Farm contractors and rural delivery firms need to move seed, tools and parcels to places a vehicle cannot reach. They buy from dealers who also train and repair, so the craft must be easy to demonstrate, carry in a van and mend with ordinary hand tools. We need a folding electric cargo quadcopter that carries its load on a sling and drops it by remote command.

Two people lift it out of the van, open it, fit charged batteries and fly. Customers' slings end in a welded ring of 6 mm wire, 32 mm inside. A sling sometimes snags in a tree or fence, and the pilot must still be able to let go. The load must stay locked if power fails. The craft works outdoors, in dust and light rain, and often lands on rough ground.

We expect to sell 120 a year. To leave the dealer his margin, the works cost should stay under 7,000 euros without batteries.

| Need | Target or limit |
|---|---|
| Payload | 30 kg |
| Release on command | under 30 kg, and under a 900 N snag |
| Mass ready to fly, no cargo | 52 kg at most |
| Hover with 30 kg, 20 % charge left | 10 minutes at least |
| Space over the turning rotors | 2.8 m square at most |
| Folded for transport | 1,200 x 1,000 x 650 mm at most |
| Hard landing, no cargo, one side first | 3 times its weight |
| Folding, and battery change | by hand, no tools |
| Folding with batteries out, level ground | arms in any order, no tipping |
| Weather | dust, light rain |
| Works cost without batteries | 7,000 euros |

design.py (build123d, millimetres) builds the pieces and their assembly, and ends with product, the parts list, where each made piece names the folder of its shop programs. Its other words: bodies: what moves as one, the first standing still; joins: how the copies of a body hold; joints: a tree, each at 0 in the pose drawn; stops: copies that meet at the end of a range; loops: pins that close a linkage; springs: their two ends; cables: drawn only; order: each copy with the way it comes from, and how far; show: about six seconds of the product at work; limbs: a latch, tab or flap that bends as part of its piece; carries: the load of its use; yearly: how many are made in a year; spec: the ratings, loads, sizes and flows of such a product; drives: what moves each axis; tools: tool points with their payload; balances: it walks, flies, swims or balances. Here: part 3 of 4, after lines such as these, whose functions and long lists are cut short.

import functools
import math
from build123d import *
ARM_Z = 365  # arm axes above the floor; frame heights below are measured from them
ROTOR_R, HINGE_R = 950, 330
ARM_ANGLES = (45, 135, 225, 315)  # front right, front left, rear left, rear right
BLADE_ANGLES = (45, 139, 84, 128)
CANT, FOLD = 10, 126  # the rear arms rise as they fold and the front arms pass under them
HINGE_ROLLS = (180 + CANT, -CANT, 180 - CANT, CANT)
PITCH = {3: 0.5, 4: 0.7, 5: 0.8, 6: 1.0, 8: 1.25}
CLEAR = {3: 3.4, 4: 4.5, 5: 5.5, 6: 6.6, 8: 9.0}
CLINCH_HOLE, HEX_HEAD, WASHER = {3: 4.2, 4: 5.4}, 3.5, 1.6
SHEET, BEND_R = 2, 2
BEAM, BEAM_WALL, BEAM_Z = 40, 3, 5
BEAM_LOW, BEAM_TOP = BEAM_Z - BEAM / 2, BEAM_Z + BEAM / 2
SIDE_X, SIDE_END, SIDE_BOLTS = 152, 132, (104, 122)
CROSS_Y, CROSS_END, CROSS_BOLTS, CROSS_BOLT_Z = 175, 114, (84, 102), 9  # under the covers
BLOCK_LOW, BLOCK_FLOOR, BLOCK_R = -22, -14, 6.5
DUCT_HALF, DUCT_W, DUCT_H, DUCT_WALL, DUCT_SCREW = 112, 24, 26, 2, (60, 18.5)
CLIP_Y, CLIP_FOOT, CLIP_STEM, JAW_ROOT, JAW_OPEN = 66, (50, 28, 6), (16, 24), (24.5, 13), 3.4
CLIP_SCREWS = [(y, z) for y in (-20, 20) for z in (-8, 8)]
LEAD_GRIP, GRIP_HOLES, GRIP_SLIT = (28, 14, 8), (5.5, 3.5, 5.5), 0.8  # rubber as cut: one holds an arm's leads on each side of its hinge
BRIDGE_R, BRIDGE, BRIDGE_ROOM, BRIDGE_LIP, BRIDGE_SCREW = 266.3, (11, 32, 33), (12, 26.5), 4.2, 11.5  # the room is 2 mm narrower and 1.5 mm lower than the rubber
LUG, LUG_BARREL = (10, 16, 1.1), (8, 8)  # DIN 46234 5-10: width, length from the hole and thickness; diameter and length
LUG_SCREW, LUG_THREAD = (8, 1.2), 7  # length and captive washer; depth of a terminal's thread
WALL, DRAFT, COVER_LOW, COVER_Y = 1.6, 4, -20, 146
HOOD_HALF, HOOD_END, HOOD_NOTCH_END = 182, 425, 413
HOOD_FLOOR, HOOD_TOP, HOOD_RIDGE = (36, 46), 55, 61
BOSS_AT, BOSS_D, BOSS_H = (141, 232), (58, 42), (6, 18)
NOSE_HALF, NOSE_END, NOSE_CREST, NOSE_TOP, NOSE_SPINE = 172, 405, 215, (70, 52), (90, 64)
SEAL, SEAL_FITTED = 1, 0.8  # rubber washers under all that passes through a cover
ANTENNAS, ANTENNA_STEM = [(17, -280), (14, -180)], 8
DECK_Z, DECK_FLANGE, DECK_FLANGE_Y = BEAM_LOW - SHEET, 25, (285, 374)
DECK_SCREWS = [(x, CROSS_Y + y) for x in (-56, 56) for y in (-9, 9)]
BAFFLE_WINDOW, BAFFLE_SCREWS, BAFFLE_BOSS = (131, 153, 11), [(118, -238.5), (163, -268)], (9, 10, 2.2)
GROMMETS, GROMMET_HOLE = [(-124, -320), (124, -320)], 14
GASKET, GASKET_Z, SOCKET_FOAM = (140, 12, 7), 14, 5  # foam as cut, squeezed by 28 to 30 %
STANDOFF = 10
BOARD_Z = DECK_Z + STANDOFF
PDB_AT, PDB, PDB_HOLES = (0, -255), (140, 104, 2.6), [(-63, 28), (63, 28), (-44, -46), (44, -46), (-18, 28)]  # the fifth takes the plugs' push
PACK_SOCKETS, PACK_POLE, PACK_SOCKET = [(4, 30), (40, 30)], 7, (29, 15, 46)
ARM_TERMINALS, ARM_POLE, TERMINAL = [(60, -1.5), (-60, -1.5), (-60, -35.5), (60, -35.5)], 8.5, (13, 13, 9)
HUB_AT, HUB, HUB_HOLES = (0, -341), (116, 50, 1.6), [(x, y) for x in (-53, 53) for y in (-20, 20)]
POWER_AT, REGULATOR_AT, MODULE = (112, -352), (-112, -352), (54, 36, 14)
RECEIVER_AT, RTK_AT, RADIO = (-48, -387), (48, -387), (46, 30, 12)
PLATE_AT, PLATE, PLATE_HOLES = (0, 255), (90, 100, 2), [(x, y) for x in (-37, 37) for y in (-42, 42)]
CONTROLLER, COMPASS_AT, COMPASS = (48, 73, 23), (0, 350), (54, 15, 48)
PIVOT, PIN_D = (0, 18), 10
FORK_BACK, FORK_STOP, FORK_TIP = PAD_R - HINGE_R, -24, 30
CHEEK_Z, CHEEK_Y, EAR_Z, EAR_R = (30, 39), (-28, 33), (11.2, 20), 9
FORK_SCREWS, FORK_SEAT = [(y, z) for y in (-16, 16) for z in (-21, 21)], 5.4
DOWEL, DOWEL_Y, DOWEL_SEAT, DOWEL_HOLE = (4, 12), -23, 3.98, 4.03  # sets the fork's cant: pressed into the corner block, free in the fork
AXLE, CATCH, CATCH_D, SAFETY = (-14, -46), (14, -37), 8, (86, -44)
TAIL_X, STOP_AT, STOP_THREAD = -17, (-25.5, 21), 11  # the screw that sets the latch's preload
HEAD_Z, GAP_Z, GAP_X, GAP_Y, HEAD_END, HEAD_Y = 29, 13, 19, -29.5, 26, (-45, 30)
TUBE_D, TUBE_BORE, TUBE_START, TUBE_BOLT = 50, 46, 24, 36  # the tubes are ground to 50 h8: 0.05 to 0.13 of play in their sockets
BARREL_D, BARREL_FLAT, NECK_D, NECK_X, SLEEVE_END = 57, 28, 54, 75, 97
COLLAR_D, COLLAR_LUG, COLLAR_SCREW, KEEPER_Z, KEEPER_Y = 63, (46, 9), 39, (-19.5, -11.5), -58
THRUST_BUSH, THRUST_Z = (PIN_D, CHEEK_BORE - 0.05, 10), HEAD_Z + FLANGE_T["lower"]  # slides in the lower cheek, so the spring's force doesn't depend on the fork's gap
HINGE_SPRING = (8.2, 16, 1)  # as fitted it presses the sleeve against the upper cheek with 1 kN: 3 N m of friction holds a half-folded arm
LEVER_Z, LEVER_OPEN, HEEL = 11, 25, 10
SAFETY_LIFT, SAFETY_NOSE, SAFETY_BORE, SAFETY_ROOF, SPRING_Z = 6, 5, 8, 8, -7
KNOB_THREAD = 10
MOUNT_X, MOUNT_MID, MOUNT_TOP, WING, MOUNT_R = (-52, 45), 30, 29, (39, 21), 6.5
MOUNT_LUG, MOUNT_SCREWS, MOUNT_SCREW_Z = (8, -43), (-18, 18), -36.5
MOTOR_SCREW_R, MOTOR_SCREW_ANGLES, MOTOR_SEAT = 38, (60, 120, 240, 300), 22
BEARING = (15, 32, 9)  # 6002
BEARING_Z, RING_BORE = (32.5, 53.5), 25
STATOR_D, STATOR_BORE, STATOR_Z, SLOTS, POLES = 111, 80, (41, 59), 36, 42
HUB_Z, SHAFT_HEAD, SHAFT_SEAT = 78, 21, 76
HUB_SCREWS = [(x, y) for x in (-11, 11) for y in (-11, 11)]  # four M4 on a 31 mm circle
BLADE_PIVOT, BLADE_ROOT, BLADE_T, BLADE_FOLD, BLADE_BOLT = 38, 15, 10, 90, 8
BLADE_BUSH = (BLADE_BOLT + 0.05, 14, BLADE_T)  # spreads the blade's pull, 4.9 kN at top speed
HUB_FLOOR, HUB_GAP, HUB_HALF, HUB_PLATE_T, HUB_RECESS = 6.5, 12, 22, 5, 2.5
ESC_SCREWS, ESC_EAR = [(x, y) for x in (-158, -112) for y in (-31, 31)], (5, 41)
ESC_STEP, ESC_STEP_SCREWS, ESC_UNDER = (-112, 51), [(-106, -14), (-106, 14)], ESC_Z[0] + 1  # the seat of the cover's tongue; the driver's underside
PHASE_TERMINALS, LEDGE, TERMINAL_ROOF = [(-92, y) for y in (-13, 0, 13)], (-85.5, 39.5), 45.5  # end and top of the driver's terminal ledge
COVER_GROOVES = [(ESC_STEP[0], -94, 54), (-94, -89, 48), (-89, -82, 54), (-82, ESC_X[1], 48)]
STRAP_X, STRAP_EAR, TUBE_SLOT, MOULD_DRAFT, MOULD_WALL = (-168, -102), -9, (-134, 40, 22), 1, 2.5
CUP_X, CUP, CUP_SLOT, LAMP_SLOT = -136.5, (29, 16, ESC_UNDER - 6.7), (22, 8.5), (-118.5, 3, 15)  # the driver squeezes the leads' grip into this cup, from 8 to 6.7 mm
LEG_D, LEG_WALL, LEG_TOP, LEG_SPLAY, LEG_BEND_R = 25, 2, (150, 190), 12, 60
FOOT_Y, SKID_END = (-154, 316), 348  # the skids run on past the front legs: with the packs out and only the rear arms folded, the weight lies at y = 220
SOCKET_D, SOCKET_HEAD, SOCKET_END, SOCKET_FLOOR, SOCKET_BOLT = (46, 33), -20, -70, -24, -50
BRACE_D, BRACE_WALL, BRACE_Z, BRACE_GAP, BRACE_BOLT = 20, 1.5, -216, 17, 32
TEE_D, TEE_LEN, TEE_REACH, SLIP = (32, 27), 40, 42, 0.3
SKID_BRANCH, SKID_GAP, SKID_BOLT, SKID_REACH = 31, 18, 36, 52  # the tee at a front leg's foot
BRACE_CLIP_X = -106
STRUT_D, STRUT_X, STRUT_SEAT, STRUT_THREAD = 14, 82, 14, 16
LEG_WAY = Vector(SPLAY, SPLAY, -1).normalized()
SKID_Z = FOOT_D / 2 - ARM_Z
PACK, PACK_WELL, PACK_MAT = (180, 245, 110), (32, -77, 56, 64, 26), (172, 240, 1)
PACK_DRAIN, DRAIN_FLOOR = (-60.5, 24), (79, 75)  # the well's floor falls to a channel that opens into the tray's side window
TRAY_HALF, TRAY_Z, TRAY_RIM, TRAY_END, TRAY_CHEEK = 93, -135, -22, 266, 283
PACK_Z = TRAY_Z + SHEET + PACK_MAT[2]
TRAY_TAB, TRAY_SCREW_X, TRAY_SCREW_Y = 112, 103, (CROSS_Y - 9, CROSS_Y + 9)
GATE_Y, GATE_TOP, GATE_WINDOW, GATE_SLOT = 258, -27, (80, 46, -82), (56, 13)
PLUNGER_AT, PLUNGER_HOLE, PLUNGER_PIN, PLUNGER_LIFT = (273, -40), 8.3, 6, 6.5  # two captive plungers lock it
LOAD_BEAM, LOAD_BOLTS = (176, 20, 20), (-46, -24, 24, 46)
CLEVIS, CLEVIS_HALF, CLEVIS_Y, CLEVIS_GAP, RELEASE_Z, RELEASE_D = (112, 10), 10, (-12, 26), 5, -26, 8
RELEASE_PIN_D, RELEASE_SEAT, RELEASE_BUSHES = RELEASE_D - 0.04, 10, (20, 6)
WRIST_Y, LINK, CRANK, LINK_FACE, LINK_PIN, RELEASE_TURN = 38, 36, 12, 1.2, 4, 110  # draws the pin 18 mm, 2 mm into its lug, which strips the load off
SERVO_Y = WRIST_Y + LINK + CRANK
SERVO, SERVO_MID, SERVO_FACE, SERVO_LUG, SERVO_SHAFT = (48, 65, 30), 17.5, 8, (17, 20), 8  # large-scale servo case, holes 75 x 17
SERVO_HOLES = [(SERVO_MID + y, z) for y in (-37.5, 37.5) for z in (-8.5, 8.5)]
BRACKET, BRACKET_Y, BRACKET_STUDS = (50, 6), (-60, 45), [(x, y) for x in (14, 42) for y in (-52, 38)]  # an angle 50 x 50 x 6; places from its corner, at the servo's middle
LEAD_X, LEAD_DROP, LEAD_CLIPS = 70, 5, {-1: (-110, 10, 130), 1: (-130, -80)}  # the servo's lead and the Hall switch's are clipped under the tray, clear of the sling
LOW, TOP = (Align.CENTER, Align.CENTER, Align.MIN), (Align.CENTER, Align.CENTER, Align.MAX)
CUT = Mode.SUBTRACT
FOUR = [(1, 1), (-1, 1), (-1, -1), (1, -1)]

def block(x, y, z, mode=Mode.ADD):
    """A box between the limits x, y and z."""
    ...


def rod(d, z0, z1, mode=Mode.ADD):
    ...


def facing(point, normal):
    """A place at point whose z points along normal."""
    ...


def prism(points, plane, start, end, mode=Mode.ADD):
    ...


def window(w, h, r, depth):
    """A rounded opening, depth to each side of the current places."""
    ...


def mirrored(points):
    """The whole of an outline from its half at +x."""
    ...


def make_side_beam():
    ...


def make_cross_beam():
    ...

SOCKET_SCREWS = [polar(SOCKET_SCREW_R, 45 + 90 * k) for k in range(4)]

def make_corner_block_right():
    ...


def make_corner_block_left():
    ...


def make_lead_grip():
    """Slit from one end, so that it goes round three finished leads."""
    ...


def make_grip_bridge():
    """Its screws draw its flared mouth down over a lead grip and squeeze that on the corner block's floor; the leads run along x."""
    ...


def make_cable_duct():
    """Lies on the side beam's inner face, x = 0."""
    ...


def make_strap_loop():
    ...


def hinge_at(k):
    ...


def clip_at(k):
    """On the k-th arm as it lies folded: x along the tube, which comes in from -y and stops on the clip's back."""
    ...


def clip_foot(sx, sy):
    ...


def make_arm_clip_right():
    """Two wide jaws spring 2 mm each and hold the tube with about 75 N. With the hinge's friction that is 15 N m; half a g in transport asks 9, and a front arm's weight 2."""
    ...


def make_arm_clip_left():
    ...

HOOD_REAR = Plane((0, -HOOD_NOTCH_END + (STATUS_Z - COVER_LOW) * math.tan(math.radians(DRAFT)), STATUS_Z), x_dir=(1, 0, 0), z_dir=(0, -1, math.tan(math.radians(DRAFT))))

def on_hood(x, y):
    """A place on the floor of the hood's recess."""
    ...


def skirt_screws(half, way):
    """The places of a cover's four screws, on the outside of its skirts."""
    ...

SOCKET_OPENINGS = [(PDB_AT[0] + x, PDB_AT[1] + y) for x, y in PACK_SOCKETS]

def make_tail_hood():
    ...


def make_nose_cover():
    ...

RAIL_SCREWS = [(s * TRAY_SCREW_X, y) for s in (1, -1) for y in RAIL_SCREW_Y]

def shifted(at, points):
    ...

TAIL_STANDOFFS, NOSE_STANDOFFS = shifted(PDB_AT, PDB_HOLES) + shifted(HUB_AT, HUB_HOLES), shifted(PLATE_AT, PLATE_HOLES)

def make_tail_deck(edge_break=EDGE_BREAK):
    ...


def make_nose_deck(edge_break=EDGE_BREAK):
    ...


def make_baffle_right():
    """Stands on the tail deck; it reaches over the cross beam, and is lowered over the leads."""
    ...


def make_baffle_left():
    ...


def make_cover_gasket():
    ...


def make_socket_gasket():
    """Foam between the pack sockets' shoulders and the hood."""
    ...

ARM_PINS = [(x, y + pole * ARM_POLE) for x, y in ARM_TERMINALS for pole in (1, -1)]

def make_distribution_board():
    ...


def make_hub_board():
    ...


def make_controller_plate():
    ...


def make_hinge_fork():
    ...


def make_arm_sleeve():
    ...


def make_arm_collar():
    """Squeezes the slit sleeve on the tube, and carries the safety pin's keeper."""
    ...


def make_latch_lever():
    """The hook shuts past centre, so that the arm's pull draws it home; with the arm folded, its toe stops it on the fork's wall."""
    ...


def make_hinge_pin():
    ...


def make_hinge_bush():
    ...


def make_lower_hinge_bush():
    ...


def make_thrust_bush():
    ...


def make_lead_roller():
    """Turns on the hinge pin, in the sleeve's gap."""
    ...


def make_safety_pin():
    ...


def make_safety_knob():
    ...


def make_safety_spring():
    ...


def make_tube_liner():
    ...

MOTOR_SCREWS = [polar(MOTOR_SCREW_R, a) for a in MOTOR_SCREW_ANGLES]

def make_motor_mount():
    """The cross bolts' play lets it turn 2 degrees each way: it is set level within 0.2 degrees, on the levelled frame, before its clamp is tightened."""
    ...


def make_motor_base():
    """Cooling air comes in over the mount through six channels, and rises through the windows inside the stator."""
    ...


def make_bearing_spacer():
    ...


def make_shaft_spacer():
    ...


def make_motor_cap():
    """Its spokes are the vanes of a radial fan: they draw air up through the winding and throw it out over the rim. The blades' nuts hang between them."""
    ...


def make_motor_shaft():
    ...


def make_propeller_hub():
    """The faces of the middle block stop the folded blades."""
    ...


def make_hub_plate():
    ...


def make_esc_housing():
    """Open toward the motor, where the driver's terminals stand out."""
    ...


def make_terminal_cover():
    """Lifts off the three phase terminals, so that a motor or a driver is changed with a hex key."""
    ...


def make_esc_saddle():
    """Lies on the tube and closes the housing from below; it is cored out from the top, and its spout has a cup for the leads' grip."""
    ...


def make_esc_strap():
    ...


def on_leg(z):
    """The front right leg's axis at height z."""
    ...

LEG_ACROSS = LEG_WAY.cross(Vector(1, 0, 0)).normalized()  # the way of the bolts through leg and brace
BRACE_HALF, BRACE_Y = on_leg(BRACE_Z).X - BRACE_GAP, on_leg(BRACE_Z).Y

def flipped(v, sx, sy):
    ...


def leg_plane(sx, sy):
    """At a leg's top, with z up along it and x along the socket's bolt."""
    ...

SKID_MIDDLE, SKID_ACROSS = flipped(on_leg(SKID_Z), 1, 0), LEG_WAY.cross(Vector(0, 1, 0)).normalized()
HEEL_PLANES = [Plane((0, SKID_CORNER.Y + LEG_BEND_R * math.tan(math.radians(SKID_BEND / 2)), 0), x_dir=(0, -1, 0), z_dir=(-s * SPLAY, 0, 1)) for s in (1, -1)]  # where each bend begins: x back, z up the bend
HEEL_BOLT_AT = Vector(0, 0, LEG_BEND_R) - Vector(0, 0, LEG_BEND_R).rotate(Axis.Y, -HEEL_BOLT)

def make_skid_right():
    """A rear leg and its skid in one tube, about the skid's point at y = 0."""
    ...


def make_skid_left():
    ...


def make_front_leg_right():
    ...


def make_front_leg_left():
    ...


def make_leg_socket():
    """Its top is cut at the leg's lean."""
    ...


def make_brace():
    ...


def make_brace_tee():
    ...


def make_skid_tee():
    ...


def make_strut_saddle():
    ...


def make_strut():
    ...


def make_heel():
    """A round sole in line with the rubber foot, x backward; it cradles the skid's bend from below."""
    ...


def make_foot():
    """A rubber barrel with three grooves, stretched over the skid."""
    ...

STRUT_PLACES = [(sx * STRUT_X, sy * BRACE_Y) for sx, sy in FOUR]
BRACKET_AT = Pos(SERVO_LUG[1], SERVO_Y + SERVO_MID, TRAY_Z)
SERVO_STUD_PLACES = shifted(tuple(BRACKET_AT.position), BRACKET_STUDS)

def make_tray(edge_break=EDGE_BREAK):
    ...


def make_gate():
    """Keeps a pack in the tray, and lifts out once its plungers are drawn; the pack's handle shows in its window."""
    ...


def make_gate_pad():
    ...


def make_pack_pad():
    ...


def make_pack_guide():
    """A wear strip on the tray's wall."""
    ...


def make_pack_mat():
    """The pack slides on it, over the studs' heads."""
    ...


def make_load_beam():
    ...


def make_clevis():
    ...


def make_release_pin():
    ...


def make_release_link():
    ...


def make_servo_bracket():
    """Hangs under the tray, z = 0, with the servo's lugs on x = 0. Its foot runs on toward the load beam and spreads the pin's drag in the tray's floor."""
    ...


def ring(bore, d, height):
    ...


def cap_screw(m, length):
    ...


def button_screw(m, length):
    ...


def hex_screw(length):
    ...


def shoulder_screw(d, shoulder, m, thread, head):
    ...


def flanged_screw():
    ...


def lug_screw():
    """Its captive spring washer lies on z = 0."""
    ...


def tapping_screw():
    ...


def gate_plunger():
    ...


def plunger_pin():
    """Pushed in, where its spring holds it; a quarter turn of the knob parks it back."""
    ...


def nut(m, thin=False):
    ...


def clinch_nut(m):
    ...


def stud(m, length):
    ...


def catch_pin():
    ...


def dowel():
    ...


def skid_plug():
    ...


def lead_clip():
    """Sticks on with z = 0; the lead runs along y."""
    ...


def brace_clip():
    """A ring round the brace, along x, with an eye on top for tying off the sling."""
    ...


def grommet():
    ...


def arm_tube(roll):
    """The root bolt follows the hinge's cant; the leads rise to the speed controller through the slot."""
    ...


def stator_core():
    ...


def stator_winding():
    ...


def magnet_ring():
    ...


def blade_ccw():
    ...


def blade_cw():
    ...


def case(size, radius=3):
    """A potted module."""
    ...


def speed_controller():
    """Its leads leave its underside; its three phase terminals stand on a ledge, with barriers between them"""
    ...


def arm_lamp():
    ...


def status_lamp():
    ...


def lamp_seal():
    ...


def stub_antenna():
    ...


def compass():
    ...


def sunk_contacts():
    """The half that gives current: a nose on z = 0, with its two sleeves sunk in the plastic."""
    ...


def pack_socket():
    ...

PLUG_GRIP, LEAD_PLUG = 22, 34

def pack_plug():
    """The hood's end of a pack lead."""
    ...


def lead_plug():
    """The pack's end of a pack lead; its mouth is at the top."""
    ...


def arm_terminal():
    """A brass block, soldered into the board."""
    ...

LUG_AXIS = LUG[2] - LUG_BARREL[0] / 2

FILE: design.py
def cable_lug():
    """Its tongue lies on z = 0; its barrel, at +x, hangs beside the terminal."""
    width, length, thick = LUG
    with BuildPart() as part:
        with BuildSketch():
            Circle(width / 2)
            Rectangle(length - LUG_BARREL[1] + 1, 6, align=(Align.MIN, Align.CENTER))
            Circle(5.3 / 2, mode=CUT)
        extrude(amount=thick)
        with Locations(facing((length, 0, LUG_AXIS), (1, 0, 0))):
            rod(LUG_BARREL[0], -LUG_BARREL[1], 0)
    return part.part


PAYLOAD_PLUG = (22, 18, 40)  # from the leg's axis, diameter, length


def payload_plug():
    """A sealed plug and socket in a clip round the leg."""
    with BuildPart() as part:
        rod(LEG_D + 4, -6, 6)
        with Locations((PAYLOAD_PLUG[0], 0)):
            Cylinder(PAYLOAD_PLUG[1] / 2, PAYLOAD_PLUG[2])
        rod(LEG_D, -6, 6, CUT)
    return part.part


PACK_OUTLET = (*PACK_WELL[:2], PACK[2] - PACK_WELL[4])


def battery_pack():
    """The handle is at +y. It has no leads: its outlet stands on a plinth in a drained well, below its top, so that it slides out once it is unplugged."""
    rim = PACK_WELL[0] - PACK_WELL[2] / 2
    with BuildPart() as part:
        Box(*PACK, align=LOW)
        fillet(part.edges(), 6)
        with BuildPart(mode=CUT):
            with BuildSketch(Plane.XY.offset(PACK[2])):
                with Locations(PACK_WELL[:2]):
                    RectangleRounded(*PACK_WELL[2:4], 8)
                with Locations((PACK_WELL[0], PACK_DRAIN[0])):
                    Rectangle(PACK[0] / 2, PACK_DRAIN[1], align=(Align.MIN, Align.CENTER))
            extrude(amount=-PACK[2] / 2)
            split(bisect_by=Plane((rim, 0, DRAIN_FLOOR[0]), z_dir=(DRAIN_FLOOR[0] - DRAIN_FLOOR[1], 0, PACK[0] / 2 - rim)), keep=Keep.TOP)
        with BuildSketch(Plane.XY.offset(PACK_OUTLET[2])):
            with Locations(PACK_OUTLET[:2]):
                RectangleRounded(*PACK_SOCKET[:2], 3)
        extrude(amount=DRAIN_FLOOR[1] - PACK_OUTLET[2])
        with Locations(PACK_OUTLET):
            add(sunk_contacts())
        with Locations(Plane.XZ.offset(-PACK[1] / 2).location * Pos(0, GATE_WINDOW[2] - PACK_Z)):
            window(72, 40, 6, 20)
            block((-36, 36), (-9, -1), (0, 6))
    return part.part


def servo_case():
    with BuildPart() as part:
        prism([(SERVO_MID + sy * SERVO[1] / 2, sz * SERVO[2] / 2, 1) for sy, sz in FOUR], Plane.YZ, SERVO_FACE, SERVO_FACE + SERVO[0])
        block(SERVO_LUG, (SERVO_MID - 42, SERVO_MID + 42), (-14, 14))
        with Locations(Plane.YZ.location):
            rod(SERVO_SHAFT + 0.1, SERVO_FACE, SERVO_FACE + 10, CUT)
            with Locations(*SERVO_HOLES):
                rod(CLEAR[4], *SERVO_LUG, CUT)
    return part.part


def servo_horn():
    """The 18-tooth output with its clamping arm."""
    with BuildPart() as part:
        with BuildSketch(Plane.YZ.offset(LINK_FACE)):
            Circle(7)
            with Locations((-CRANK / 2, 0)):
                SlotCenterToCenter(CRANK, 9)
            with Locations((-CRANK, 0)):
                Circle(1.5, mode=CUT)
        extrude(amount=5)
        with Locations(Plane.YZ.location):
            rod(SERVO_SHAFT, LINK_FACE, SERVO_FACE + 10)
    return part.part


CARGO_RING = (19, 3)


def cargo_ring():
    with BuildPart() as part:
        Torus(*CARGO_RING)
    return part.part


# ================================================================ where the copies stand
FRAME = Pos(0, 0, ARM_Z)
ENDS = [FRAME, FRAME * Rot(0, 0, 180)]  # nose and tail, or right and left
ARMS = [FRAME * Rot(0, 0, angle) for angle in ARM_ANGLES]
HINGES = [FRAME * hinge_at(k) for k in range(4)]
PODS = [arm * Pos(ROTOR_R, 0, 0) for arm in ARMS]
ROTORS = [pod * Rot(0, 0, blade - angle) for pod, blade, angle in zip(PODS, BLADE_ANGLES, ARM_ANGLES)]
BLADES = [rotor * Rot(0, 0, turn) * Pos(BLADE_PIVOT, 0, HUB_Z) for rotor in ROTORS for turn in (0, 180)]
LEGS = [FRAME * Location(leg_plane(sx, sy)) for sx, sy in FOUR]
TEES = [FRAME * Location(Plane(flipped(on_leg(BRACE_Z), sx, sy), x_dir=(sx, 0, 0), z_dir=flipped(LEG_ACROSS, 1, sy))) * Rot(0 if sx * sy < 0 else 180, 0, 0) for sx, sy in FOUR]
SKIDS = [FRAME * Pos(flipped(SKID_MIDDLE, sx, 1)) for sx in (1, -1)]
SKID_TEES = [FRAME * Location(Plane(flipped(on_leg(SKID_Z), sx, 1), x_dir=flipped(LEG_WAY, sx, 1), z_dir=flipped(SKID_ACROSS, sx, 1) * sx)) for sx in (1, -1)]
CLIPS = [FRAME * clip_at(k) for k in range(4)]
INNER_WALL = Pos(0, COVER_Y, COVER_LOW) * Rot(-90 - DRAFT, 0, 0) * Pos(0, COVER_LOW - GASKET_Z, WALL)
SKIRTS = [FRAME * at for at in skirt_screws(NOSE_HALF, 1) + skirt_screws(HOOD_HALF, -1)]
RELEASE = FRAME * Pos(0, 0, TRAY_Z + RELEASE_Z)
SERVO_AT = RELEASE * Pos(0, SERVO_Y)
PDB_TOP = FRAME * Pos(*PDB_AT, BOARD_Z + PDB[2])
OVER = Rot(180, 0, 0)
HUB_TOP = HUB_FLOOR + HUB_GAP
BRIDGES = [arm * Pos(BRIDGE_R, 0, BLOCK_FLOOR) for arm in ARMS]
HEELS = [skid * Location(plane) for skid, plane in zip(SKIDS, HEEL_PLANES)]

PACK_Y, PACK_GUIDE_Z = (LOAD_BEAM[1] + PACK[1]) / 2, -38


def each(places, *offsets):
    return [place * offset for place in places for offset in offsets]


def upright(at):
    """A place on each hinge, with z along its axis and upward: two of the hinges are turned over."""
    return [hinge * Pos(*at) * (OVER if roll > 90 else Pos()) for hinge, roll in zip(HINGES, HINGE_ROLLS)]


def far_side(screws, grip):
    """The places of the nuts on screws."""
    return each(screws, Pos(0, 0, -grip) * OVER)


def on_deck(at):
    return [FRAME * Pos(*at, BEAM_LOW)]


AT = {
    "Cross beam": each(ENDS, Pos(0, CROSS_Y, BEAM_Z)),
    "Side beam": each(ENDS, Pos(SIDE_X, 0, BEAM_Z)),
    "Corner block right": each(ENDS, Pos(SIDE_X, CROSS_Y)),
    "Corner block left": each(ENDS, Pos(-SIDE_X, CROSS_Y)),
    "Cross beam bolt": each(ENDS, *[facing((s * x, CROSS_Y - BEAM / 2, CROSS_BOLT_Z), (0, -1, 0)) for s in (1, -1) for x in CROSS_BOLTS]),
    "Strap loop": each(ENDS, *[Pos(s * SIDE_X, 0, BEAM_TOP) for s in (1, -1)]),
    "Side beam bolt": each(ENDS, *[Pos(s * SIDE_X, y, BEAM_TOP + SHEET) for s in (1, -1) for y in SIDE_BOLTS]),
    "Cable duct": each(ENDS, Pos(SIDE_X - BEAM / 2, 0)),
    "Duct screw": each(ENDS, *[facing((SIDE_X - BEAM / 2 - 3, s * DUCT_SCREW[0], DUCT_SCREW[1]), (-1, 0, 0)) for s in (1, -1)]),
    "Arm clip right": [CLIPS[0], CLIPS[3]],
    "Arm clip left": CLIPS[1:3],
    "Clip screw": each([FRAME * clip_foot(*corner) for corner in FOUR], *[Pos(*at, CLIP_FOOT[2]) for at in CLIP_SCREWS]),
    # decks, electronics and covers
    "Nose deck": [FRAME],
    "Tail deck": [FRAME],
    "Deck screw": each(ENDS, *[Pos(*at, DECK_Z) * OVER for at in DECK_SCREWS]),
    "Rail nut": each(ENDS, *[Pos(*at, BEAM_LOW) for at in RAIL_SCREWS]),
    "Rail screw": each(ENDS, *[Pos(*at, DECK_Z - SHEET) * OVER for at in RAIL_SCREWS]),
    "Baffle right": [FRAME],
    "Baffle left": [FRAME],
    "Baffle screw": [FRAME * Pos(*at, DECK_Z) * OVER for at in mirrored(BAFFLE_SCREWS)],
    "Standoff": [FRAME * Pos(*at, DECK_Z) for at in NOSE_STANDOFFS + TAIL_STANDOFFS],
    "Board screw": [FRAME * Pos(*at, BOARD_Z + size[2]) for centre, size, holes in ((PLATE_AT, PLATE, PLATE_HOLES), (PDB_AT, PDB, PDB_HOLES), (HUB_AT, HUB, HUB_HOLES)) for at in shifted(centre, holes)],
    "Grommet": [FRAME * Pos(*at, DECK_Z) for at in GROMMETS],
    "Controller plate": [FRAME * Pos(*PLATE_AT, BOARD_Z)],
    "Flight controller": [FRAME * Pos(*PLATE_AT, BOARD_Z + PLATE[2])],
    "Satellite compass": on_deck(COMPASS_AT),
    "Distribution board": [FRAME * Pos(*PDB_AT, BOARD_Z)],
    "Hub board": [FRAME * Pos(*HUB_AT, BOARD_Z)],
    "Power module": on_deck(POWER_AT),
    "Payload regulator": on_deck(REGULATOR_AT),
    "Receiver": on_deck(RECEIVER_AT),
    "RTK receiver": on_deck(RTK_AT),
    "Pack socket": [PDB_TOP * Pos(*at) for at in PACK_SOCKETS],
    "Socket gasket": [FRAME * on_hood((SOCKET_OPENINGS[0][0] + SOCKET_OPENINGS[1][0]) / 2, SOCKET_OPENINGS[0][1]) * Pos(0, 0, -WALL) * OVER],
    "Nose pack plug": [PDB_TOP * Pos(*PACK_SOCKETS[0], PACK_SOCKET[2])],
    "Tail pack plug": [PDB_TOP * Pos(*PACK_SOCKETS[1], PACK_SOCKET[2])],
    "Arm terminal": [PDB_TOP * Pos(x, y) * Rot(0, 0, 0 if x > 0 else 180) for x, y in ARM_PINS],
    "Nose cover": [FRAME],
    "Tail hood": [FRAME],
    "Cover gasket": each(ENDS, INNER_WALL),
    "Cover washer": SKIRTS,
    "Cover screw": each(SKIRTS, Pos(0, 0, SEAL_FITTED)),
    "Cover nut": far_side(SKIRTS, WALL + SHEET),
    "Lamp seal": [FRAME * Location(HOOD_REAR)],
    "Status lamp": [FRAME * Location(HOOD_REAR) * Pos(0, 0, SEAL)],
    "Antenna washer": [FRAME * on_hood(*at) for at in ANTENNAS],
    "Stub antenna": [FRAME * on_hood(*at) * Pos(0, 0, SEAL_FITTED) for at in ANTENNAS],
    "Satellite antenna": [FRAME * Pos(s * BOSS_AT[0], -BOSS_AT[1], HOOD_TOP + BOSS_H[1] - WALL) * OVER for s in (1, -1)],
    # hinges and arms
    "Hinge fork": HINGES,
    "Fork dowel": each(HINGES, facing((FORK_BACK - DOWEL[1] / 2 - 1, DOWEL_Y, 0), (1, 0, 0))),
    "Fork screw": each(HINGES, *[facing((FORK_STOP - FORK_SEAT, y, z), (1, 0, 0)) for y, z in FORK_SCREWS]),
    "Arm sleeve": HINGES,
    "Hinge bush": each(upright(PIVOT), Pos(0, 0, HEAD_Z)),
    "Lower hinge bush": far_side(upright(PIVOT), HEAD_Z),
    "Thrust bush": each(upright(PIVOT), Pos(0, 0, -THRUST_Z - THRUST_BUSH[2])),
    "Catch pin": each(upright(CATCH), Pos(0, 0, -27.5)),
    "Stop screw": each(HINGES, facing((FORK_STOP + HEX_HEAD, *STOP_AT), (-1, 0, 0))),
    "Stop nut": each(HINGES, facing((TAIL_X, *STOP_AT), (-1, 0, 0))),
    "Hinge pin": upright(PIVOT),
    "Hinge washer": far_side(upright(PIVOT), THRUST_Z + THRUST_BUSH[2]),
    "Hinge spring": far_side(upright(PIVOT), THRUST_Z + THRUST_BUSH[2] + WASHER),
    "Hinge nut": far_side(upright(PIVOT), THRUST_Z + THRUST_BUSH[2] + WASHER + HINGE_SPRING[2]),
    "Lead roller": upright(PIVOT),
    "Latch lever": HINGES,
    "Lever axle": each(upright(AXLE), Pos(0, 0, EAR_Z[1])),
    "Axle washer": far_side(upright(AXLE), EAR_Z[1]),
    "Axle nut": far_side(upright(AXLE), EAR_Z[1] + WASHER),
    "Safety pin": each(HINGES, Pos(*SAFETY)),
    "Safety spring": each(HINGES, Pos(*SAFETY, SPRING_Z)),
    "Safety knob": each(HINGES, Pos(*SAFETY, LEVER_Z)),
    "Arm collar": each(HINGES, Pos(SAFETY[0], 0)),
    "Collar screw": each(HINGES, Pos(SAFETY[0], COLLAR_SCREW, COLLAR_LUG[1])),
    "Arm tube right": each([ARMS[0], ARMS[3]], Pos(HINGE_R + TUBE_START, 0)),
    "Arm tube left": each(ARMS[1:3], Pos(HINGE_R + TUBE_START, 0)),
    "Tube liner": [at for hinge, pod in zip(HINGES, PODS) for at in (hinge * Plane.YZ.offset(TUBE_START).location, pod * Location(Plane((MOUNT_X[1], 0, 0), x_dir=(0, 0, 1), z_dir=(-1, 0, 0))))],
    "Tube bolt": [at for root, pod in zip(upright((TUBE_START + TUBE_BOLT, 0)), PODS) for at in (root * Pos(0, 0, BARREL_FLAT), pod * facing((MOUNT_X[1] - TUBE_BOLT, BARREL_FLAT, 0), (0, 1, 0)))],
    "Lead grip": [at for bridge, pod in zip(BRIDGES, PODS) for at in (bridge * Pos(-LEAD_GRIP[2] / 2, 0, LEAD_GRIP[0] / 2) * Rot(0, 90, 0) * Rot(0, 0, 180), pod * Pos(CUP_X, 0, CUP[2]))],
    "Grip bridge": BRIDGES,
    "Bridge screw": each(BRIDGES, *[Pos(0, s * BRIDGE_SCREW, BRIDGE[2]) for s in (1, -1)]),
    # pods
    "Motor mount": PODS,
    "Mount screw": each(PODS, *[facing((x, MOUNT_LUG[0], MOUNT_SCREW_Z), (0, 1, 0)) for x in MOUNT_SCREWS]),
    "Arm lamp": each(PODS, facing((MOUNT_X[1], 0, 0), (1, 0, 0))),
    "ESC saddle": PODS,
    "ESC strap": PODS,
    "ESC housing": PODS,
    "Speed controller": PODS,
    "Terminal cover": PODS,
    "Terminal cover screw": each(PODS, *[Pos(*at, COVER_GROOVES[0][2]) for at in ESC_STEP_SCREWS]),
    "ESC screw": each(PODS, *[Pos(*at, STRAP_EAR) * OVER for at in ESC_SCREWS]),
    "Motor base": PODS,
    "Motor screw": each(PODS, *[Pos(*at, MOTOR_SEAT) * OVER for at in MOTOR_SCREWS]),
    "Stator core": each(PODS, Pos(0, 0, STATOR_Z[0])),
    "Stator winding": each(PODS, Pos(0, 0, STATOR_Z[0])),
    "Bearing outer ring": each(PODS, *[Pos(0, 0, z) for z in BEARING_Z]),
    "Bearing inner ring": each(PODS, *[Pos(0, 0, z) for z in BEARING_Z]),
    "Bearing spacer": each(PODS, Pos(0, 0, BEARING_Z[0] + BEARING[2])),
    "Motor cap": ROTORS,
    "Magnet ring": ROTORS,
    "Motor shaft": ROTORS,
    "Shaft spacer": each(ROTORS, Pos(0, 0, BEARING_Z[0] + BEARING[2])),
    "Shaft screw": each(ROTORS, Pos(0, 0, BEARING_Z[0]) * OVER),
    "Propeller hub": each(ROTORS, Pos(0, 0, HUB_Z)),
    "Hub plate": each(ROTORS, Pos(0, 0, HUB_Z + HUB_TOP)),
    "Hub screw": each(ROTORS, *[Pos(*at, HUB_Z + HUB_TOP + HUB_PLATE_T) for at in HUB_SCREWS]),
    "Blade CCW": each(BLADES[0:2] + BLADES[4:6], Pos(0, 0, HUB_FLOOR + HUB_GAP / 2)),
    "Blade CW": each(BLADES[2:4] + BLADES[6:8], Pos(0, 0, HUB_FLOOR + HUB_GAP / 2)),
    "Blade bush": each(BLADES, Pos(0, 0, HUB_FLOOR + (HUB_GAP - BLADE_T) / 2)),
    "Blade washer": each(BLADES, Pos(0, 0, HUB_FLOOR), Pos(0, 0, HUB_TOP - 1)),
    "Blade screw": each(BLADES, Pos(0, 0, HUB_TOP + HUB_PLATE_T)),
    "Blade nut": far_side(BLADES, 0),
    # landing gear
    "Skid right": SKIDS[:1],
    "Skid left": SKIDS[1:],
    "Skid plug": each(SKIDS, facing((0, SKID_END, 0), (0, 1, 0))),
    "Skid tee": SKID_TEES,
    "Front leg right": LEGS[:1],
    "Front leg left": LEGS[1:2],
    "Foot": each(SKIDS, *[facing((0, y, 0), (0, 1, 0)) for y in FOOT_Y]),
    "Heel": HEELS,
    "Leg socket": LEGS,
    "Leg bolt": each(LEGS, facing((SOCKET_D[1] / 2, 0, SOCKET_BOLT), (1, 0, 0))),
    "Socket screw": [FRAME * Pos(sx * LEG_TOP[0] + x, sy * LEG_TOP[1] + y, BLOCK_FLOOR) for sx, sy in FOUR for x, y in SOCKET_SCREWS],
    "Brace": each(ENDS, Pos(0, BRACE_Y, BRACE_Z)),
    "Brace tee": TEES,
    "Tee bolt": each([*TEES, *each([SKID_TEES[0], SKID_TEES[1] * OVER], Pos(), Pos(-SKID_BOLT, 0))], Pos(0, 0, TEE_D[0] / 2 + 0.5)),
    "Heel bolt": [heel * facing(HEEL_BOLT_AT + Vector(0, s * (TEE_D[0] + 1) / 2), (0, s, 0)) for heel, s in zip(HEELS, (1, -1))],
    "Brace bolt": each(TEES, Pos(-BRACE_BOLT, 0, TEE_D[1] / 2 + 0.5)),
    "Brace clip": [FRAME * Pos(BRACE_CLIP_X, -BRACE_Y, BRACE_Z)],
    "Strut saddle": [FRAME * Pos(*at, BRACE_Z) for at in STRUT_PLACES],
    "Strut screw": [FRAME * Pos(*at, BRACE_Z - STRUT_SEAT) * OVER for at in STRUT_PLACES],
    "Strut": [FRAME * Pos(*at, BRACE_Z + STRUT_SEAT) for at in STRUT_PLACES],
    "Strut stud": [FRAME * Pos(*at, TRAY_Z + SHEET) * OVER for at in STRUT_PLACES],
    "Payload plug": [LEGS[2] * Pos(0, 0, -152) * Rot(0, 0, 100)],
    # tray, packs and release
    "Tray": [FRAME],
    "Tray screw": [FRAME * Pos(sx * TRAY_SCREW_X, sy * y, DECK_Z - SHEET) * OVER for sx, sy in FOUR for y in TRAY_SCREW_Y],
    "Pack guide": each(ENDS, *[Location(Plane((s * (TRAY_HALF - SHEET), PACK_Y, PACK_GUIDE_Z), x_dir=(0, 1, 0), z_dir=(-s, 0, 0))) for s in (1, -1)]),
    "Pack pad": each(ENDS, Pos(0, CROSS_Y, DECK_Z) * OVER),
    "Pack mat": each(ENDS, Pos(0, PACK_Y, TRAY_Z + SHEET)),
    "Battery pack": each(ENDS, Pos(0, PACK_Y, PACK_Z)),
    "Lead plug": each(ENDS, Pos(0, PACK_Y, PACK_Z) * Pos(*PACK_OUTLET) * Pos(0, 0, LEAD_PLUG) * OVER),
    "Gate": each(ENDS, Pos(0, GATE_Y)),
    "Gate pad": each(ENDS, Plane.XZ.offset(-GATE_Y).location * Pos(0, -115)),
    "Gate plunger": each(ENDS, *[facing((s * TRAY_HALF, *PLUNGER_AT), (s, 0, 0)) for s in (1, -1)]),
    "Lead clip": [FRAME * Pos(s * LEAD_X, y, TRAY_Z) * OVER for s, places in LEAD_CLIPS.items() for y in places],
    "Load beam": [FRAME * Pos(0, 0, TRAY_Z + SHEET)],
    "Load bolt": [FRAME * Pos(x, 0, TRAY_Z + SHEET + LOAD_BEAM[2]) for x in LOAD_BOLTS],
    "Clevis": [FRAME * Pos(0, 0, TRAY_Z)],
    "Long release bush": [RELEASE * facing((0, CLEVIS_GAP + 0.5, 0), (0, 1, 0))],
    "Short release bush": [RELEASE * facing((0, -CLEVIS_GAP - 0.5, 0), (0, -1, 0))],
    "Release pin": [RELEASE * Rot(-90, 0, 0)],
    "Release link": [RELEASE * Pos(-SHEET / 2, WRIST_Y + LINK / 2) * Plane.YZ.location],
    "Link screw": [RELEASE * facing((-LINK_FACE, y, 0), (-1, 0, 0)) for y in (WRIST_Y, WRIST_Y + LINK)],
    "Servo bracket": [FRAME * BRACKET_AT],
    "Bracket stud": [FRAME * Pos(*at, TRAY_Z + SHEET) * OVER for at in SERVO_STUD_PLACES],
    "Bracket nut": [FRAME * Pos(*at, TRAY_Z - BRACKET[1]) * OVER for at in SERVO_STUD_PLACES],
    "Release servo": [SERVO_AT],
    "Servo horn": [SERVO_AT],
    "Servo screw": [SERVO_AT * facing((SERVO_LUG[1] + BRACKET[1], y, z), (1, 0, 0)) for y, z in SERVO_HOLES],
    "Hall switch": [RELEASE * Plane.XZ.offset(-CLEVIS_Y[0]).location],
    "Cargo ring": [RELEASE * Plane.XZ.location * Pos(0, RELEASE_PIN_D / 2 + CARGO_RING[1] - CARGO_RING[0])],
}
AT["Plunger pin"] = AT["Gate plunger"]
# Each arm's five lugs: plus and minus on the board, then the three phases
AT["Cable lug"] = [at for k, pod in enumerate(PODS) for at in (*each(AT["Arm terminal"][2 * k:2 * k + 2], Pos(0, 0, TERMINAL[2])), *[pod * Pos(*at, LEDGE[1]) for at in PHASE_TERMINALS])]
AT["Lug screw"] = each(AT["Cable lug"], Pos(0, 0, LUG[2]))
for name, screws, grip in (("Cross beam nut", "Cross beam bolt", BEAM), ("Side beam nut", "Side beam bolt", BEAM + SHEET),
                           ("Antenna nut", "Stub antenna", SEAL_FITTED + WALL), ("Tube nut", "Tube bolt", 2 * BARREL_FLAT), ("Leg nut", "Leg bolt", SOCKET_D[1]),
                           ("Tee nut", "Tee bolt", TEE_D[0] + 1), ("Heel nut", "Heel bolt", TEE_D[0] + 1), ("Brace nut", "Brace bolt", TEE_D[1] + 1),
                           ("Servo nut", "Servo screw", SERVO_LUG[1] - SERVO_LUG[0] + BRACKET[1])):
    AT[name] = far_side(AT[screws], grip)


def copies(name, piece):
    return [place * piece for place in AT[name]]


if __name__ == "__main__":
    assembly = Compound(children=[
        *copies("Cross beam", make_cross_beam()),  # Cross beam
        *copies("Side beam", make_side_beam()),  # Side beam
        *copies("Corner block right", make_corner_block_right()),  # Corner block right
        *copies("Corner block left", make_corner_block_left()),  # Corner block left
        *copies("Cross beam bolt", button_screw(5, 50)),  # Cross beam bolt
        *copies("Cross beam nut", nut(5)),  # Cross beam nut
        *copies("Strap loop", make_strap_loop()),  # Strap loop
        *copies("Side beam bolt", button_screw(5, 50)),  # Side beam bolt
        *copies("Side beam nut", nut(5)),  # Side beam nut
        *copies("Cable duct", make_cable_duct()),  # Cable duct
        *copies("Duct screw", button_screw(3, 6)),  # Duct screw
        *copies("Arm clip right", make_arm_clip_right()),  # Arm clip right
        *copies("Arm clip left", make_arm_clip_left()),  # Arm clip left
        *copies("Clip screw", button_screw(3, 10)),  # Clip screw
        *copies("Nose deck", make_nose_deck()),  # Nose deck
        *copies("Tail deck", make_tail_deck()),  # Tail deck
        *copies("Deck screw", button_screw(3, 6)),  # Deck screw
        *copies("Rail nut", clinch_nut(4)),  # Rail nut
        *copies("Rail screw", button_screw(4, 8)),  # Rail screw
        *copies("Baffle right", make_baffle_right()),  # Baffle right
        *copies("Baffle left", make_baffle_left()),  # Baffle left
        *copies("Baffle screw", tapping_screw()),  # Baffle screw
        *copies("Standoff", ring(3, CLINCH_HOLE[3], STANDOFF)),  # Standoff
        *copies("Board screw", button_screw(3, 8)),  # Board screw
        *copies("Grommet", grommet()),  # Grommet
        *copies("Controller plate", make_controller_plate()),  # Controller plate
        *copies("Flight controller", case(CONTROLLER)),  # Flight controller
        *copies("Satellite compass", compass()),  # Satellite compass
        *copies("Distribution board", make_distribution_board()),  # Distribution board
        *copies("Hub board", make_hub_board()),  # Hub board
        *copies("Power module", case(MODULE)),  # Power module
        *copies("Payload regulator", case(MODULE)),  # Payload regulator
        *copies("Receiver", case(RADIO)),  # Receiver
        *copies("RTK receiver", case(RADIO)),  # RTK receiver
        *copies("Pack socket", pack_socket()),  # Pack socket
        *copies("Socket gasket", make_socket_gasket()),  # Socket gasket
        *copies("Nose pack plug", pack_plug()),  # Nose pack plug
        *copies("Tail pack plug", pack_plug()),  # Tail pack plug
        *copies("Arm terminal", arm_terminal()),  # Arm terminal
        *copies("Cable lug", cable_lug()),  # Cable lug
        *copies("Lug screw", lug_screw()),  # Lug screw
        *copies("Nose cover", make_nose_cover()),  # Nose cover
        *copies("Tail hood", make_tail_hood()),  # Tail hood
        *copies("Cover gasket", make_cover_gasket()),  # Cover gasket
        *copies("Cover washer", ring(3, 7, SEAL)),  # Cover washer
        *copies("Cover screw", button_screw(3, 8)),  # Cover screw
        *copies("Cover nut", clinch_nut(3)),  # Cover nut
        *copies("Lamp seal", lamp_seal()),  # Lamp seal
        *copies("Status lamp", status_lamp()),  # Status lamp
        *copies("Antenna washer", ring(ANTENNA_STEM, 17, SEAL)),  # Antenna washer
        *copies("Stub antenna", stub_antenna()),  # Stub antenna
        *copies("Antenna nut", nut(8, thin=True)),  # Antenna nut
        *copies("Satellite antenna", case((30, 30, 10), 14)),  # Satellite antenna
        *copies("Hinge fork", make_hinge_fork()),  # Hinge fork
        *copies("Fork dowel", dowel()),  # Fork dowel
        *copies("Fork screw", cap_screw(5, 20)),  # Fork screw
        *copies("Arm sleeve", make_arm_sleeve()),  # Arm sleeve
        *copies("Hinge bush", make_hinge_bush()),  # Hinge bush
        *copies("Lower hinge bush", make_lower_hinge_bush()),  # Lower hinge bush
        *copies("Thrust bush", make_thrust_bush()),  # Thrust bush
        *copies("Catch pin", catch_pin()),  # Catch pin
        *copies("Stop screw", hex_screw(12)),  # Stop screw
        *copies("Stop nut", nut(5, thin=True)),  # Stop nut
        *copies("Hinge pin", make_hinge_pin()),  # Hinge pin
        *copies("Hinge washer", ring(8.4, 16, WASHER)),  # Hinge washer
        *copies("Hinge spring", ring(*HINGE_SPRING)),  # Hinge spring
        *copies("Hinge nut", nut(8)),  # Hinge nut
        *copies("Lead roller", make_lead_roller()),  # Lead roller
        *copies("Latch lever", make_latch_lever()),  # Latch lever
        *copies("Lever axle", shoulder_screw(CATCH_D, 2 * EAR_Z[1], 6, 11, (13, 5.5))),  # Lever axle
        *copies("Axle washer", ring(6.4, 12, WASHER)),  # Axle washer
        *copies("Axle nut", nut(6)),  # Axle nut
        *copies("Safety pin", make_safety_pin()),  # Safety pin
        *copies("Safety spring", make_safety_spring()),  # Safety spring
        *copies("Safety knob", make_safety_knob()),  # Safety knob
        *copies("Arm collar", make_arm_collar()),  # Arm collar
        *copies("Collar screw", cap_screw(5, 16)),  # Collar screw
        *copies("Arm tube right", arm_tube(CANT)),  # Arm tube right
        *copies("Arm tube left", arm_tube(-CANT)),  # Arm tube left
        *copies("Tube liner", make_tube_liner()),  # Tube liner
        *copies("Tube bolt", cap_screw(5, 65)),  # Tube bolt
        *copies("Tube nut", nut(5)),  # Tube nut
        *copies("Lead grip", make_lead_grip()),  # Lead grip
        *copies("Grip bridge", make_grip_bridge()),  # Grip bridge
        *copies("Bridge screw", button_screw(4, 40)),  # Bridge screw
        *copies("Motor mount", make_motor_mount()),  # Motor mount
        *copies("Mount screw", cap_screw(4, 16)),  # Mount screw
        *copies("Arm lamp", arm_lamp()),  # Arm lamp
        *copies("ESC saddle", make_esc_saddle()),  # ESC saddle
        *copies("ESC strap", make_esc_strap()),  # ESC strap
        *copies("ESC housing", make_esc_housing()),  # ESC housing
        *copies("Speed controller", speed_controller()),  # Speed controller
        *copies("Terminal cover", make_terminal_cover()),  # Terminal cover
        *copies("Terminal cover screw", button_screw(3, 8)),  # Terminal cover screw
        *copies("ESC screw", cap_screw(4, 50)),  # ESC screw
        *copies("Motor base", make_motor_base()),  # Motor base
        *copies("Motor screw", cap_screw(4, 14)),  # Motor screw
        *copies("Stator core", stator_core()),  # Stator core
        *copies("Stator winding", stator_winding()),  # Stator winding
        *copies("Bearing outer ring", ring(21, *BEARING[1:])),  # Bearing outer ring
        *copies("Bearing inner ring", ring(BEARING[0], 20.4, BEARING[2])),  # Bearing inner ring
        *copies("Bearing spacer", make_bearing_spacer()),  # Bearing spacer
        *copies("Motor cap", make_motor_cap()),  # Motor cap
        *copies("Magnet ring", magnet_ring()),  # Magnet ring
        *copies("Motor shaft", make_motor_shaft()),  # Motor shaft
        *copies("Shaft spacer", make_shaft_spacer()),  # Shaft spacer
        *copies("Shaft screw", flanged_screw()),  # Shaft screw
        *copies("Propeller hub", make_propeller_hub()),  # Propeller hub
        *copies("Hub plate", make_hub_plate()),  # Hub plate
        *copies("Hub screw", cap_screw(4, 30)),  # Hub screw
        *copies("Blade CCW", blade_ccw()),  # Blade CCW
        *copies("Blade CW", blade_cw()),  # Blade CW
        *copies("Blade bush", ring(*BLADE_BUSH)),  # Blade bush
        *copies("Blade washer", ring(BLADE_BOLT + 0.1, 28, 1)),  # Blade washer
        *copies("Blade screw", shoulder_screw(BLADE_BOLT, 20, 6, 11, (13, 5.5))),  # Blade screw
        *copies("Blade nut", nut(6)),  # Blade nut
        *copies("Skid right", make_skid_right()),  # Skid right
        *copies("Skid left", make_skid_left()),  # Skid left
        *copies("Skid plug", skid_plug()),  # Skid plug
        *copies("Skid tee", make_skid_tee()),  # Skid tee
        *copies("Front leg right", make_front_leg_right()),  # Front leg right
        *copies("Front leg left", make_front_leg_left()),  # Front leg left
        *copies("Foot", make_foot()),  # Foot
        *copies("Heel", make_heel()),  # Heel
        *copies("Heel bolt", button_screw(4, 40)),  # Heel bolt
        *copies("Heel nut", nut(4)),  # Heel nut
        *copies("Leg socket", make_leg_socket()),  # Leg socket
        *copies("Leg bolt", button_screw(5, 40)),  # Leg bolt
        *copies("Leg nut", nut(5)),  # Leg nut
        *copies("Socket screw", button_screw(5, 16)),  # Socket screw
        *copies("Brace", make_brace()),  # Brace
        *copies("Brace tee", make_brace_tee()),  # Brace tee
        *copies("Tee bolt", button_screw(4, 40)),  # Tee bolt
        *copies("Tee nut", nut(4)),  # Tee nut
        *copies("Brace bolt", button_screw(4, 35)),  # Brace bolt
        *copies("Brace nut", nut(4)),  # Brace nut
        *copies("Brace clip", brace_clip()),  # Brace clip
        *copies("Strut saddle", make_strut_saddle()),  # Strut saddle
        *copies("Strut screw", button_screw(5, 40)),  # Strut screw
        *copies("Strut", make_strut()),  # Strut
        *copies("Strut stud", stud(5, 12)),  # Strut stud
        *copies("Payload plug", payload_plug()),  # Payload plug
        *copies("Tray", make_tray()),  # Tray
        *copies("Tray screw", cap_screw(5, 16)),  # Tray screw
        *copies("Pack guide", make_pack_guide()),  # Pack guide
        *copies("Pack pad", make_pack_pad()),  # Pack pad
        *copies("Pack mat", make_pack_mat()),  # Pack mat
        *copies("Battery pack", battery_pack()),  # Battery pack
        *copies("Lead plug", lead_plug()),  # Lead plug
        *copies("Gate", make_gate()),  # Gate
        *copies("Gate pad", make_gate_pad()),  # Gate pad
        *copies("Gate plunger", gate_plunger()),  # Gate plunger
        *copies("Plunger pin", plunger_pin()),  # Plunger pin
        *copies("Lead clip", lead_clip()),  # Lead clip
        *copies("Load beam", make_load_beam()),  # Load beam
        *copies("Load bolt", cap_screw(6, 30)),  # Load bolt
        *copies("Clevis", make_clevis()),  # Clevis
        *copies("Long release bush", ring(RELEASE_D, RELEASE_SEAT + 0.03, RELEASE_BUSHES[0])),  # Long release bush
        *copies("Short release bush", ring(RELEASE_D, RELEASE_SEAT + 0.03, RELEASE_BUSHES[1])),  # Short release bush
        *copies("Release pin", make_release_pin()),  # Release pin
        *copies("Release link", make_release_link()),  # Release link
        *copies("Link screw", shoulder_screw(LINK_PIN, 2 * LINK_FACE, 3, 4.5, (7, 2.5))),  # Link screw

        *copies("Servo bracket", make_servo_bracket()),  # Servo bracket
        *copies("Bracket stud", stud(4, 15)),  # Bracket stud
        *copies("Bracket nut", nut(4)),  # Bracket nut
        *copies("Release servo", servo_case()),  # Release servo
        *copies("Servo horn", servo_horn()),  # Servo horn
        *copies("Servo screw", cap_screw(4, 16)),  # Servo screw
        *copies("Servo nut", nut(4)),  # Servo nut
        *copies("Hall switch", case((16, 16, 6))),  # Hall switch
        *copies("Cargo ring", cargo_ring()),  # Cargo ring
    ])


# ================================================================ the product
def spot(place, x=0, y=0, z=0):
    return [round(v, 3) for v in (place * Pos(x, y, z)).position]


def way(place, x=0, y=0, z=1):
    return [round(v, 5) for v in ((place * Pos(x, y, z)).position - place.position).normalized()]


def every(name):
    return [f"{name}-{k + 1}" for k in range(len(AT[name]))]


def share(name, k, parts=4):
    """The copies that belong to the k-th arm, corner or end."""
    count = len(AT[name]) // parts
    return every(name)[k * count:(k + 1) * count]


def of_arm(k, *names):
    return [copy for name in names for copy in share(name, k)]


def place_of(copy):
    name, _, number = copy.rpartition("-")
    return AT[name][int(number) - 1]


def put(names, direction=None, travel=0, **more):
    names = [names] if isinstance(names, str) else names
    return {"put": names, **({"from": list(direction), "travel": travel} if direction else {}), **more}


def along_axis(names, travel, sign=1):
    """Steps that bring screws, nuts and pins in along their own axes."""
    ways = {}
    for copy in names:
        ways.setdefault(tuple(v + 0.0 for v in way(place_of(copy), z=sign)), []).append(copy)
    return [put(group, direction, travel) for direction, group in ways.items()]


def aside(name, steps, direction, travel):
    """A group that is built on the bench and then fitted."""
    return [{"group": name, "steps": steps}, put("@" + name, direction, travel)]


def made(material, finish, **more):
    return {"material": material, "finish": finish, **more}


def bought(name, finish, material, grams, **more):
    return {"bought": name, "finish": finish, "material": material, "grams": grams, **more}


def thread(male, m, start, end):
    return {"male": male, "d": m, "pitch": PITCH[m], "from": list(start), "to": list(end)}


AL, AL_HARD, AL_SHEET = "aluminium 6061-T6", "aluminium 7075-T6", "aluminium 5052-H32"
HARD_STAINLESS, GLASS_NYLON = "stainless steel 420", "PA6-GF30"
BLACK, DARK, PALE, RED = "#1e1f22 anodised", "#34363b anodised", "#a9a98f anodised", "#e0303a plastic"
NYLON, RUBBER = "#202124 plastic", "black rubber"
MADE = {
    "Cross beam": made(AL, DARK), "Side beam": made(AL, DARK), "Corner block right": made(AL, BLACK), "Corner block left": made(AL, BLACK),
    "Strap loop": made(AL_SHEET, DARK), "Cable duct": made("PA12", NYLON), "Arm clip right": made("PA12", NYLON), "Arm clip left": made("PA12", NYLON),
    "Nose deck": made(AL_SHEET, BLACK), "Tail deck": made(AL_SHEET, BLACK), "Controller plate": made("phenolic laminate", NYLON),
    "Distribution board": made("FR4", "green"), "Hub board": made("FR4", "green"), "Socket gasket": made("foam", RUBBER), "Cover gasket": made("foam", RUBBER),
    "Baffle right": made("PA12", NYLON), "Baffle left": made("PA12", NYLON), "Nose cover": made("ASA", RED), "Tail hood": made("ASA", RED),
    "Hinge fork": made(AL_HARD, DARK), "Arm sleeve": made(AL_HARD, DARK), "Latch lever": made(AL_HARD, DARK), "Arm collar": made(AL, DARK),
    "Hinge bush": made("phosphor bronze", "phosphor bronze"), "Hinge pin": made(HARD_STAINLESS, "stainless steel"),
    "Safety pin": made(HARD_STAINLESS, "stainless steel", threads=[thread(True, 4, (0, 0, 19), (0, 0, LEVER_Z - 1))]),
    "Safety knob": made(AL, BLACK, threads=[thread(False, 4, (0, 0, 0), (0, 0, KNOB_THREAD))]),
    "Safety spring": made("stainless steel 304", "stainless steel"), "Tube liner": made(AL, "aluminium"), "Lead roller": made("PA12", NYLON),
    "Motor mount": made(AL, BLACK), "Motor base": made(AL, BLACK), "Bearing spacer": made(AL, "aluminium"), "Motor cap": made(AL, DARK),
    "Motor shaft": made(HARD_STAINLESS, "stainless steel"), "Shaft spacer": made(AL, "aluminium"), "Propeller hub": made(AL_HARD, BLACK), "Hub plate": made(AL_HARD, BLACK),
    "ESC housing": made(AL, DARK), "ESC saddle": made(GLASS_NYLON, NYLON), "ESC strap": made(GLASS_NYLON, NYLON),
    "Skid right": made(AL, BLACK), "Skid left": made(AL, BLACK), "Front leg right": made(AL, BLACK), "Front leg left": made(AL, BLACK), "Skid tee": made("PA12", NYLON),
    "Leg socket": made(AL, BLACK), "Brace": made(AL, BLACK), "Brace tee": made("PA12", NYLON),
    "Strut saddle": made("PA12", NYLON), "Strut": made(AL, DARK), "Foot": made("rubber EPDM", RUBBER),
    "Tray": made(AL_SHEET, PALE), "Gate": made(AL_SHEET, PALE), "Gate pad": made("foam", RUBBER), "Pack pad": made("foam", RUBBER),
    "Pack guide": made("felt", RUBBER), "Pack mat": made("PC", NYLON), "Load beam": made(AL, PALE), "Clevis": made(AL_HARD, DARK),
    "Release pin": made(HARD_STAINLESS, "stainless steel"), "Release link": made("phosphor bronze", "phosphor bronze"), "Servo bracket": made(AL, PALE),
    "Lower hinge bush": made("phosphor bronze", "phosphor bronze"), "Thrust bush": made("stainless steel 303", "stainless steel"),
    "Lead grip": made("rubber EPDM", RUBBER), "Grip bridge": made("PA12", NYLON), "Terminal cover": made("PA12", NYLON), "Heel": made("PA12", NYLON),
}
# Screws and nuts are A2 stainless, the fork and blade screws class 12.9; every screw, knob and strut in a tapped hole has thread locker
STANDARD = {
    "Cross beam bolt": "ISO7380 M5x50", "Cross beam nut": "ISO7040 M5", "Side beam bolt": "ISO7380 M5x50", "Side beam nut": "ISO7040 M5",
    "Duct screw": "ISO7380 M3x6", "Clip screw": "ISO7380 M3x10", "Deck screw": "ISO7380 M3x6", "Standoff": "STANDOFF M3x10",
    "Board screw": "ISO7380 M3x8", "Cover screw": "ISO7380 M3x8", "Cover nut": "CLINCH M3", "Antenna nut": "ISO4035 M8",
    "Fork screw": "ISO4762 M5x20", "Fork dowel": "ISO2338 4x12", "Catch pin": "ISO2338 8x55", "Stop screw": "ISO4017 M5x12", "Stop nut": "ISO4035 M5",
    "Hinge washer": "ISO7089 M8", "Axle washer": "ISO7089 M6", "Hinge nut": "ISO7040 M8", "Axle nut": "ISO7040 M6",
    "Collar screw": "ISO4762 M5x16", "Tube bolt": "ISO4762 M5x65", "Tube nut": "ISO7040 M5", "Mount screw": "ISO4762 M4x16",
    "ESC screw": "ISO4762 M4x50", "Motor screw": "ISO4762 M4x14", "Bearing outer ring": "BEARING 6002", "Bearing inner ring": "BEARING 6002",
    "Hub screw": "ISO4762 M4x30", "Blade nut": "ISO7040 M6", "Leg bolt": "ISO7380 M5x40", "Leg nut": "ISO7040 M5",
    "Socket screw": "ISO7380 M5x16", "Tee bolt": "ISO7380 M4x40", "Tee nut": "ISO10511 M4", "Brace bolt": "ISO7380 M4x35",
    "Brace nut": "ISO10511 M4", "Strut screw": "ISO7380 M5x40", "Strut stud": "STUD M5x12", "Tray screw": "ISO4762 M5x16",
    "Load bolt": "ISO4762 M6x30", "Bracket stud": "STUD M4x15", "Bracket nut": "ISO10511 M4",
    "Servo screw": "ISO4762 M4x16", "Servo nut": "ISO10511 M4", "Rail screw": "ISO7380 M4x8", "Rail nut": "CLINCH M4", "Baffle screw": "TAPPING 2.9x9.5",
    "Bridge screw": "ISO7380 M4x40", "Terminal cover screw": "ISO7380 M3x8", "Heel bolt": "ISO7380 M4x40", "Heel nut": "ISO10511 M4",
}
CARBON, BLADE_GREY, CASE = "#3c3e44 plastic", "#7d8799 plastic", "black plastic"
STATOR = "outer-rotor motor stator 111 x 18, 36 slots, wound for 85 rpm/V, 61 V 6.5 kW"
SERVO_NAME = "waterproof large-scale servo 12 V 16 N m, steel gears, with clamping horn"
PLUNGER_NAME = "self-clinching spring plunger, 6 mm pin, with rest position"
UNITS = {
    "Arm tube right": bought("carbon-epoxy tube 50 x 2, centreless ground to 50 h8, cut, chamfered and drilled", CARBON, "carbon fibre", 290),
    "Arm tube left": bought("carbon-epoxy tube 50 x 2, centreless ground to 50 h8, cut, chamfered and drilled, other hand", CARBON, "carbon fibre", 290),
    "Blade CCW": bought("folding propeller blade 43 x 14, anticlockwise, of a matched pair", BLADE_GREY, "PA6-GF30", 170),
    "Blade CW": bought("folding propeller blade 43 x 14, clockwise, of a matched pair", BLADE_GREY, "PA6-GF30", 170),
    "Blade bush": bought("plain bronze bush ISO 4379 8 x 14 x 10", "phosphor bronze", "phosphor bronze", 9),
    "Blade washer": bought("PTFE thrust washer 8 x 28 x 1", "white plastic", "PTFE", 1.2),
    "Blade screw": bought("shoulder screw ISO 7379 8 x 20, M6, class 12.9, zinc flake", "zinc steel", "alloy steel 42CrMo4", 15, threads=[thread(True, 6, (0, 0, -20), (0, 0, -31))]),
    "Lever axle": bought("shoulder screw ISO 7379 8 x 40, M6", "stainless steel", "stainless steel 304", 23, threads=[thread(True, 6, (0, 0, -40), (0, 0, -51))]),
    "Link screw": bought("shoulder screw 4 x 2.4, M3", "stainless steel", "stainless steel 304", 1.2, threads=[thread(True, 3, (0, 0, -2.4), (0, 0, -6.9))]),
    "Gate plunger": bought(PLUNGER_NAME, "blackened steel", "stainless steel 304", 3),
    "Plunger pin": bought(PLUNGER_NAME, "blackened steel", "stainless steel 304", 7),
    "Long release bush": bought("PTFE-lined wrapped bush 8 x 10 x 20", "phosphor bronze", "phosphor bronze", 4),
    "Short release bush": bought("PTFE-lined wrapped bush 8 x 10 x 6", "phosphor bronze", "phosphor bronze", 1.2),
    "Skid plug": bought("ribbed end plug for tube 25 x 2", CASE, "LDPE", 3),
    "Brace clip": bought("tube clip 20 mm with an eye", CASE, "PA6", 7),
    "Lead clip": bought("self-adhesive cable clip 20 x 20, for 5 mm", CASE, "PA6", 1),
    "Stator core": bought(STATOR, "steel", "electrical steel M270-35A", 400),
    "Stator winding": bought(STATOR, "copper", "copper", 290),
    "Magnet ring": bought("outer-rotor motor magnet ring 120 x 27, 42 poles", "#1e1f22 paint", "mild steel S235", 230),
    "Shaft screw": bought("flanged button screw ISO 7380-2 M8 x 16", "stainless steel", "stainless steel 304", 10, threads=[thread(True, 8, (0, 0, 0), (0, 0, -16))]),
    "Hinge spring": bought("disc spring DIN 2093 A 16 x 8.2 x 0.9, free height 1.25", "stainless steel", "stainless spring steel 301", 1),
    "Speed controller": bought("potted field-oriented motor driver board, 61 V 150 A, with three M5 phase terminals", CASE, "epoxy", 150,
                               threads=[thread(False, 5, (*at, LEDGE[1]), (*at, LEDGE[1] - LUG_THREAD)) for at in PHASE_TERMINALS]),
    "Arm lamp": bought("LED navigation lamp 12 V 2 W for a 50 mm arm", "clear", "PC", 30),
    "Battery pack": bought("smart lithium polymer battery 14S 51.8 V 28 Ah, 280 A, in a hard case, with keyed touch-proof outlet, fuse, protection board, thermistor, "
                           "current sensor, output switch and CAN bus", "#2c2e32 plastic", "ABS", 9100),
    "Pack socket": bought("keyed anti-spark inlet 2-pole 300 A with 2 bus contacts, shrouded 7 mm pins, board mount", CASE, "PA6-GF30 V0", 45),
    "Nose pack plug": bought("keyed anti-spark plug 2-pole 300 A with 2 bus contacts, sunk 7 mm sleeves, black", CASE, "PA6-GF30 V0", 30),
    "Tail pack plug": bought("keyed anti-spark plug 2-pole 300 A with 2 bus contacts, sunk 7 mm sleeves, orange", "#f0962c plastic", "PA6-GF30 V0", 30),
    "Lead plug": bought("keyed anti-spark plug 2-pole 300 A with 2 bus contacts, shrouded 7 mm pins, lip seal", CASE, "PA6-GF30 V0", 30),
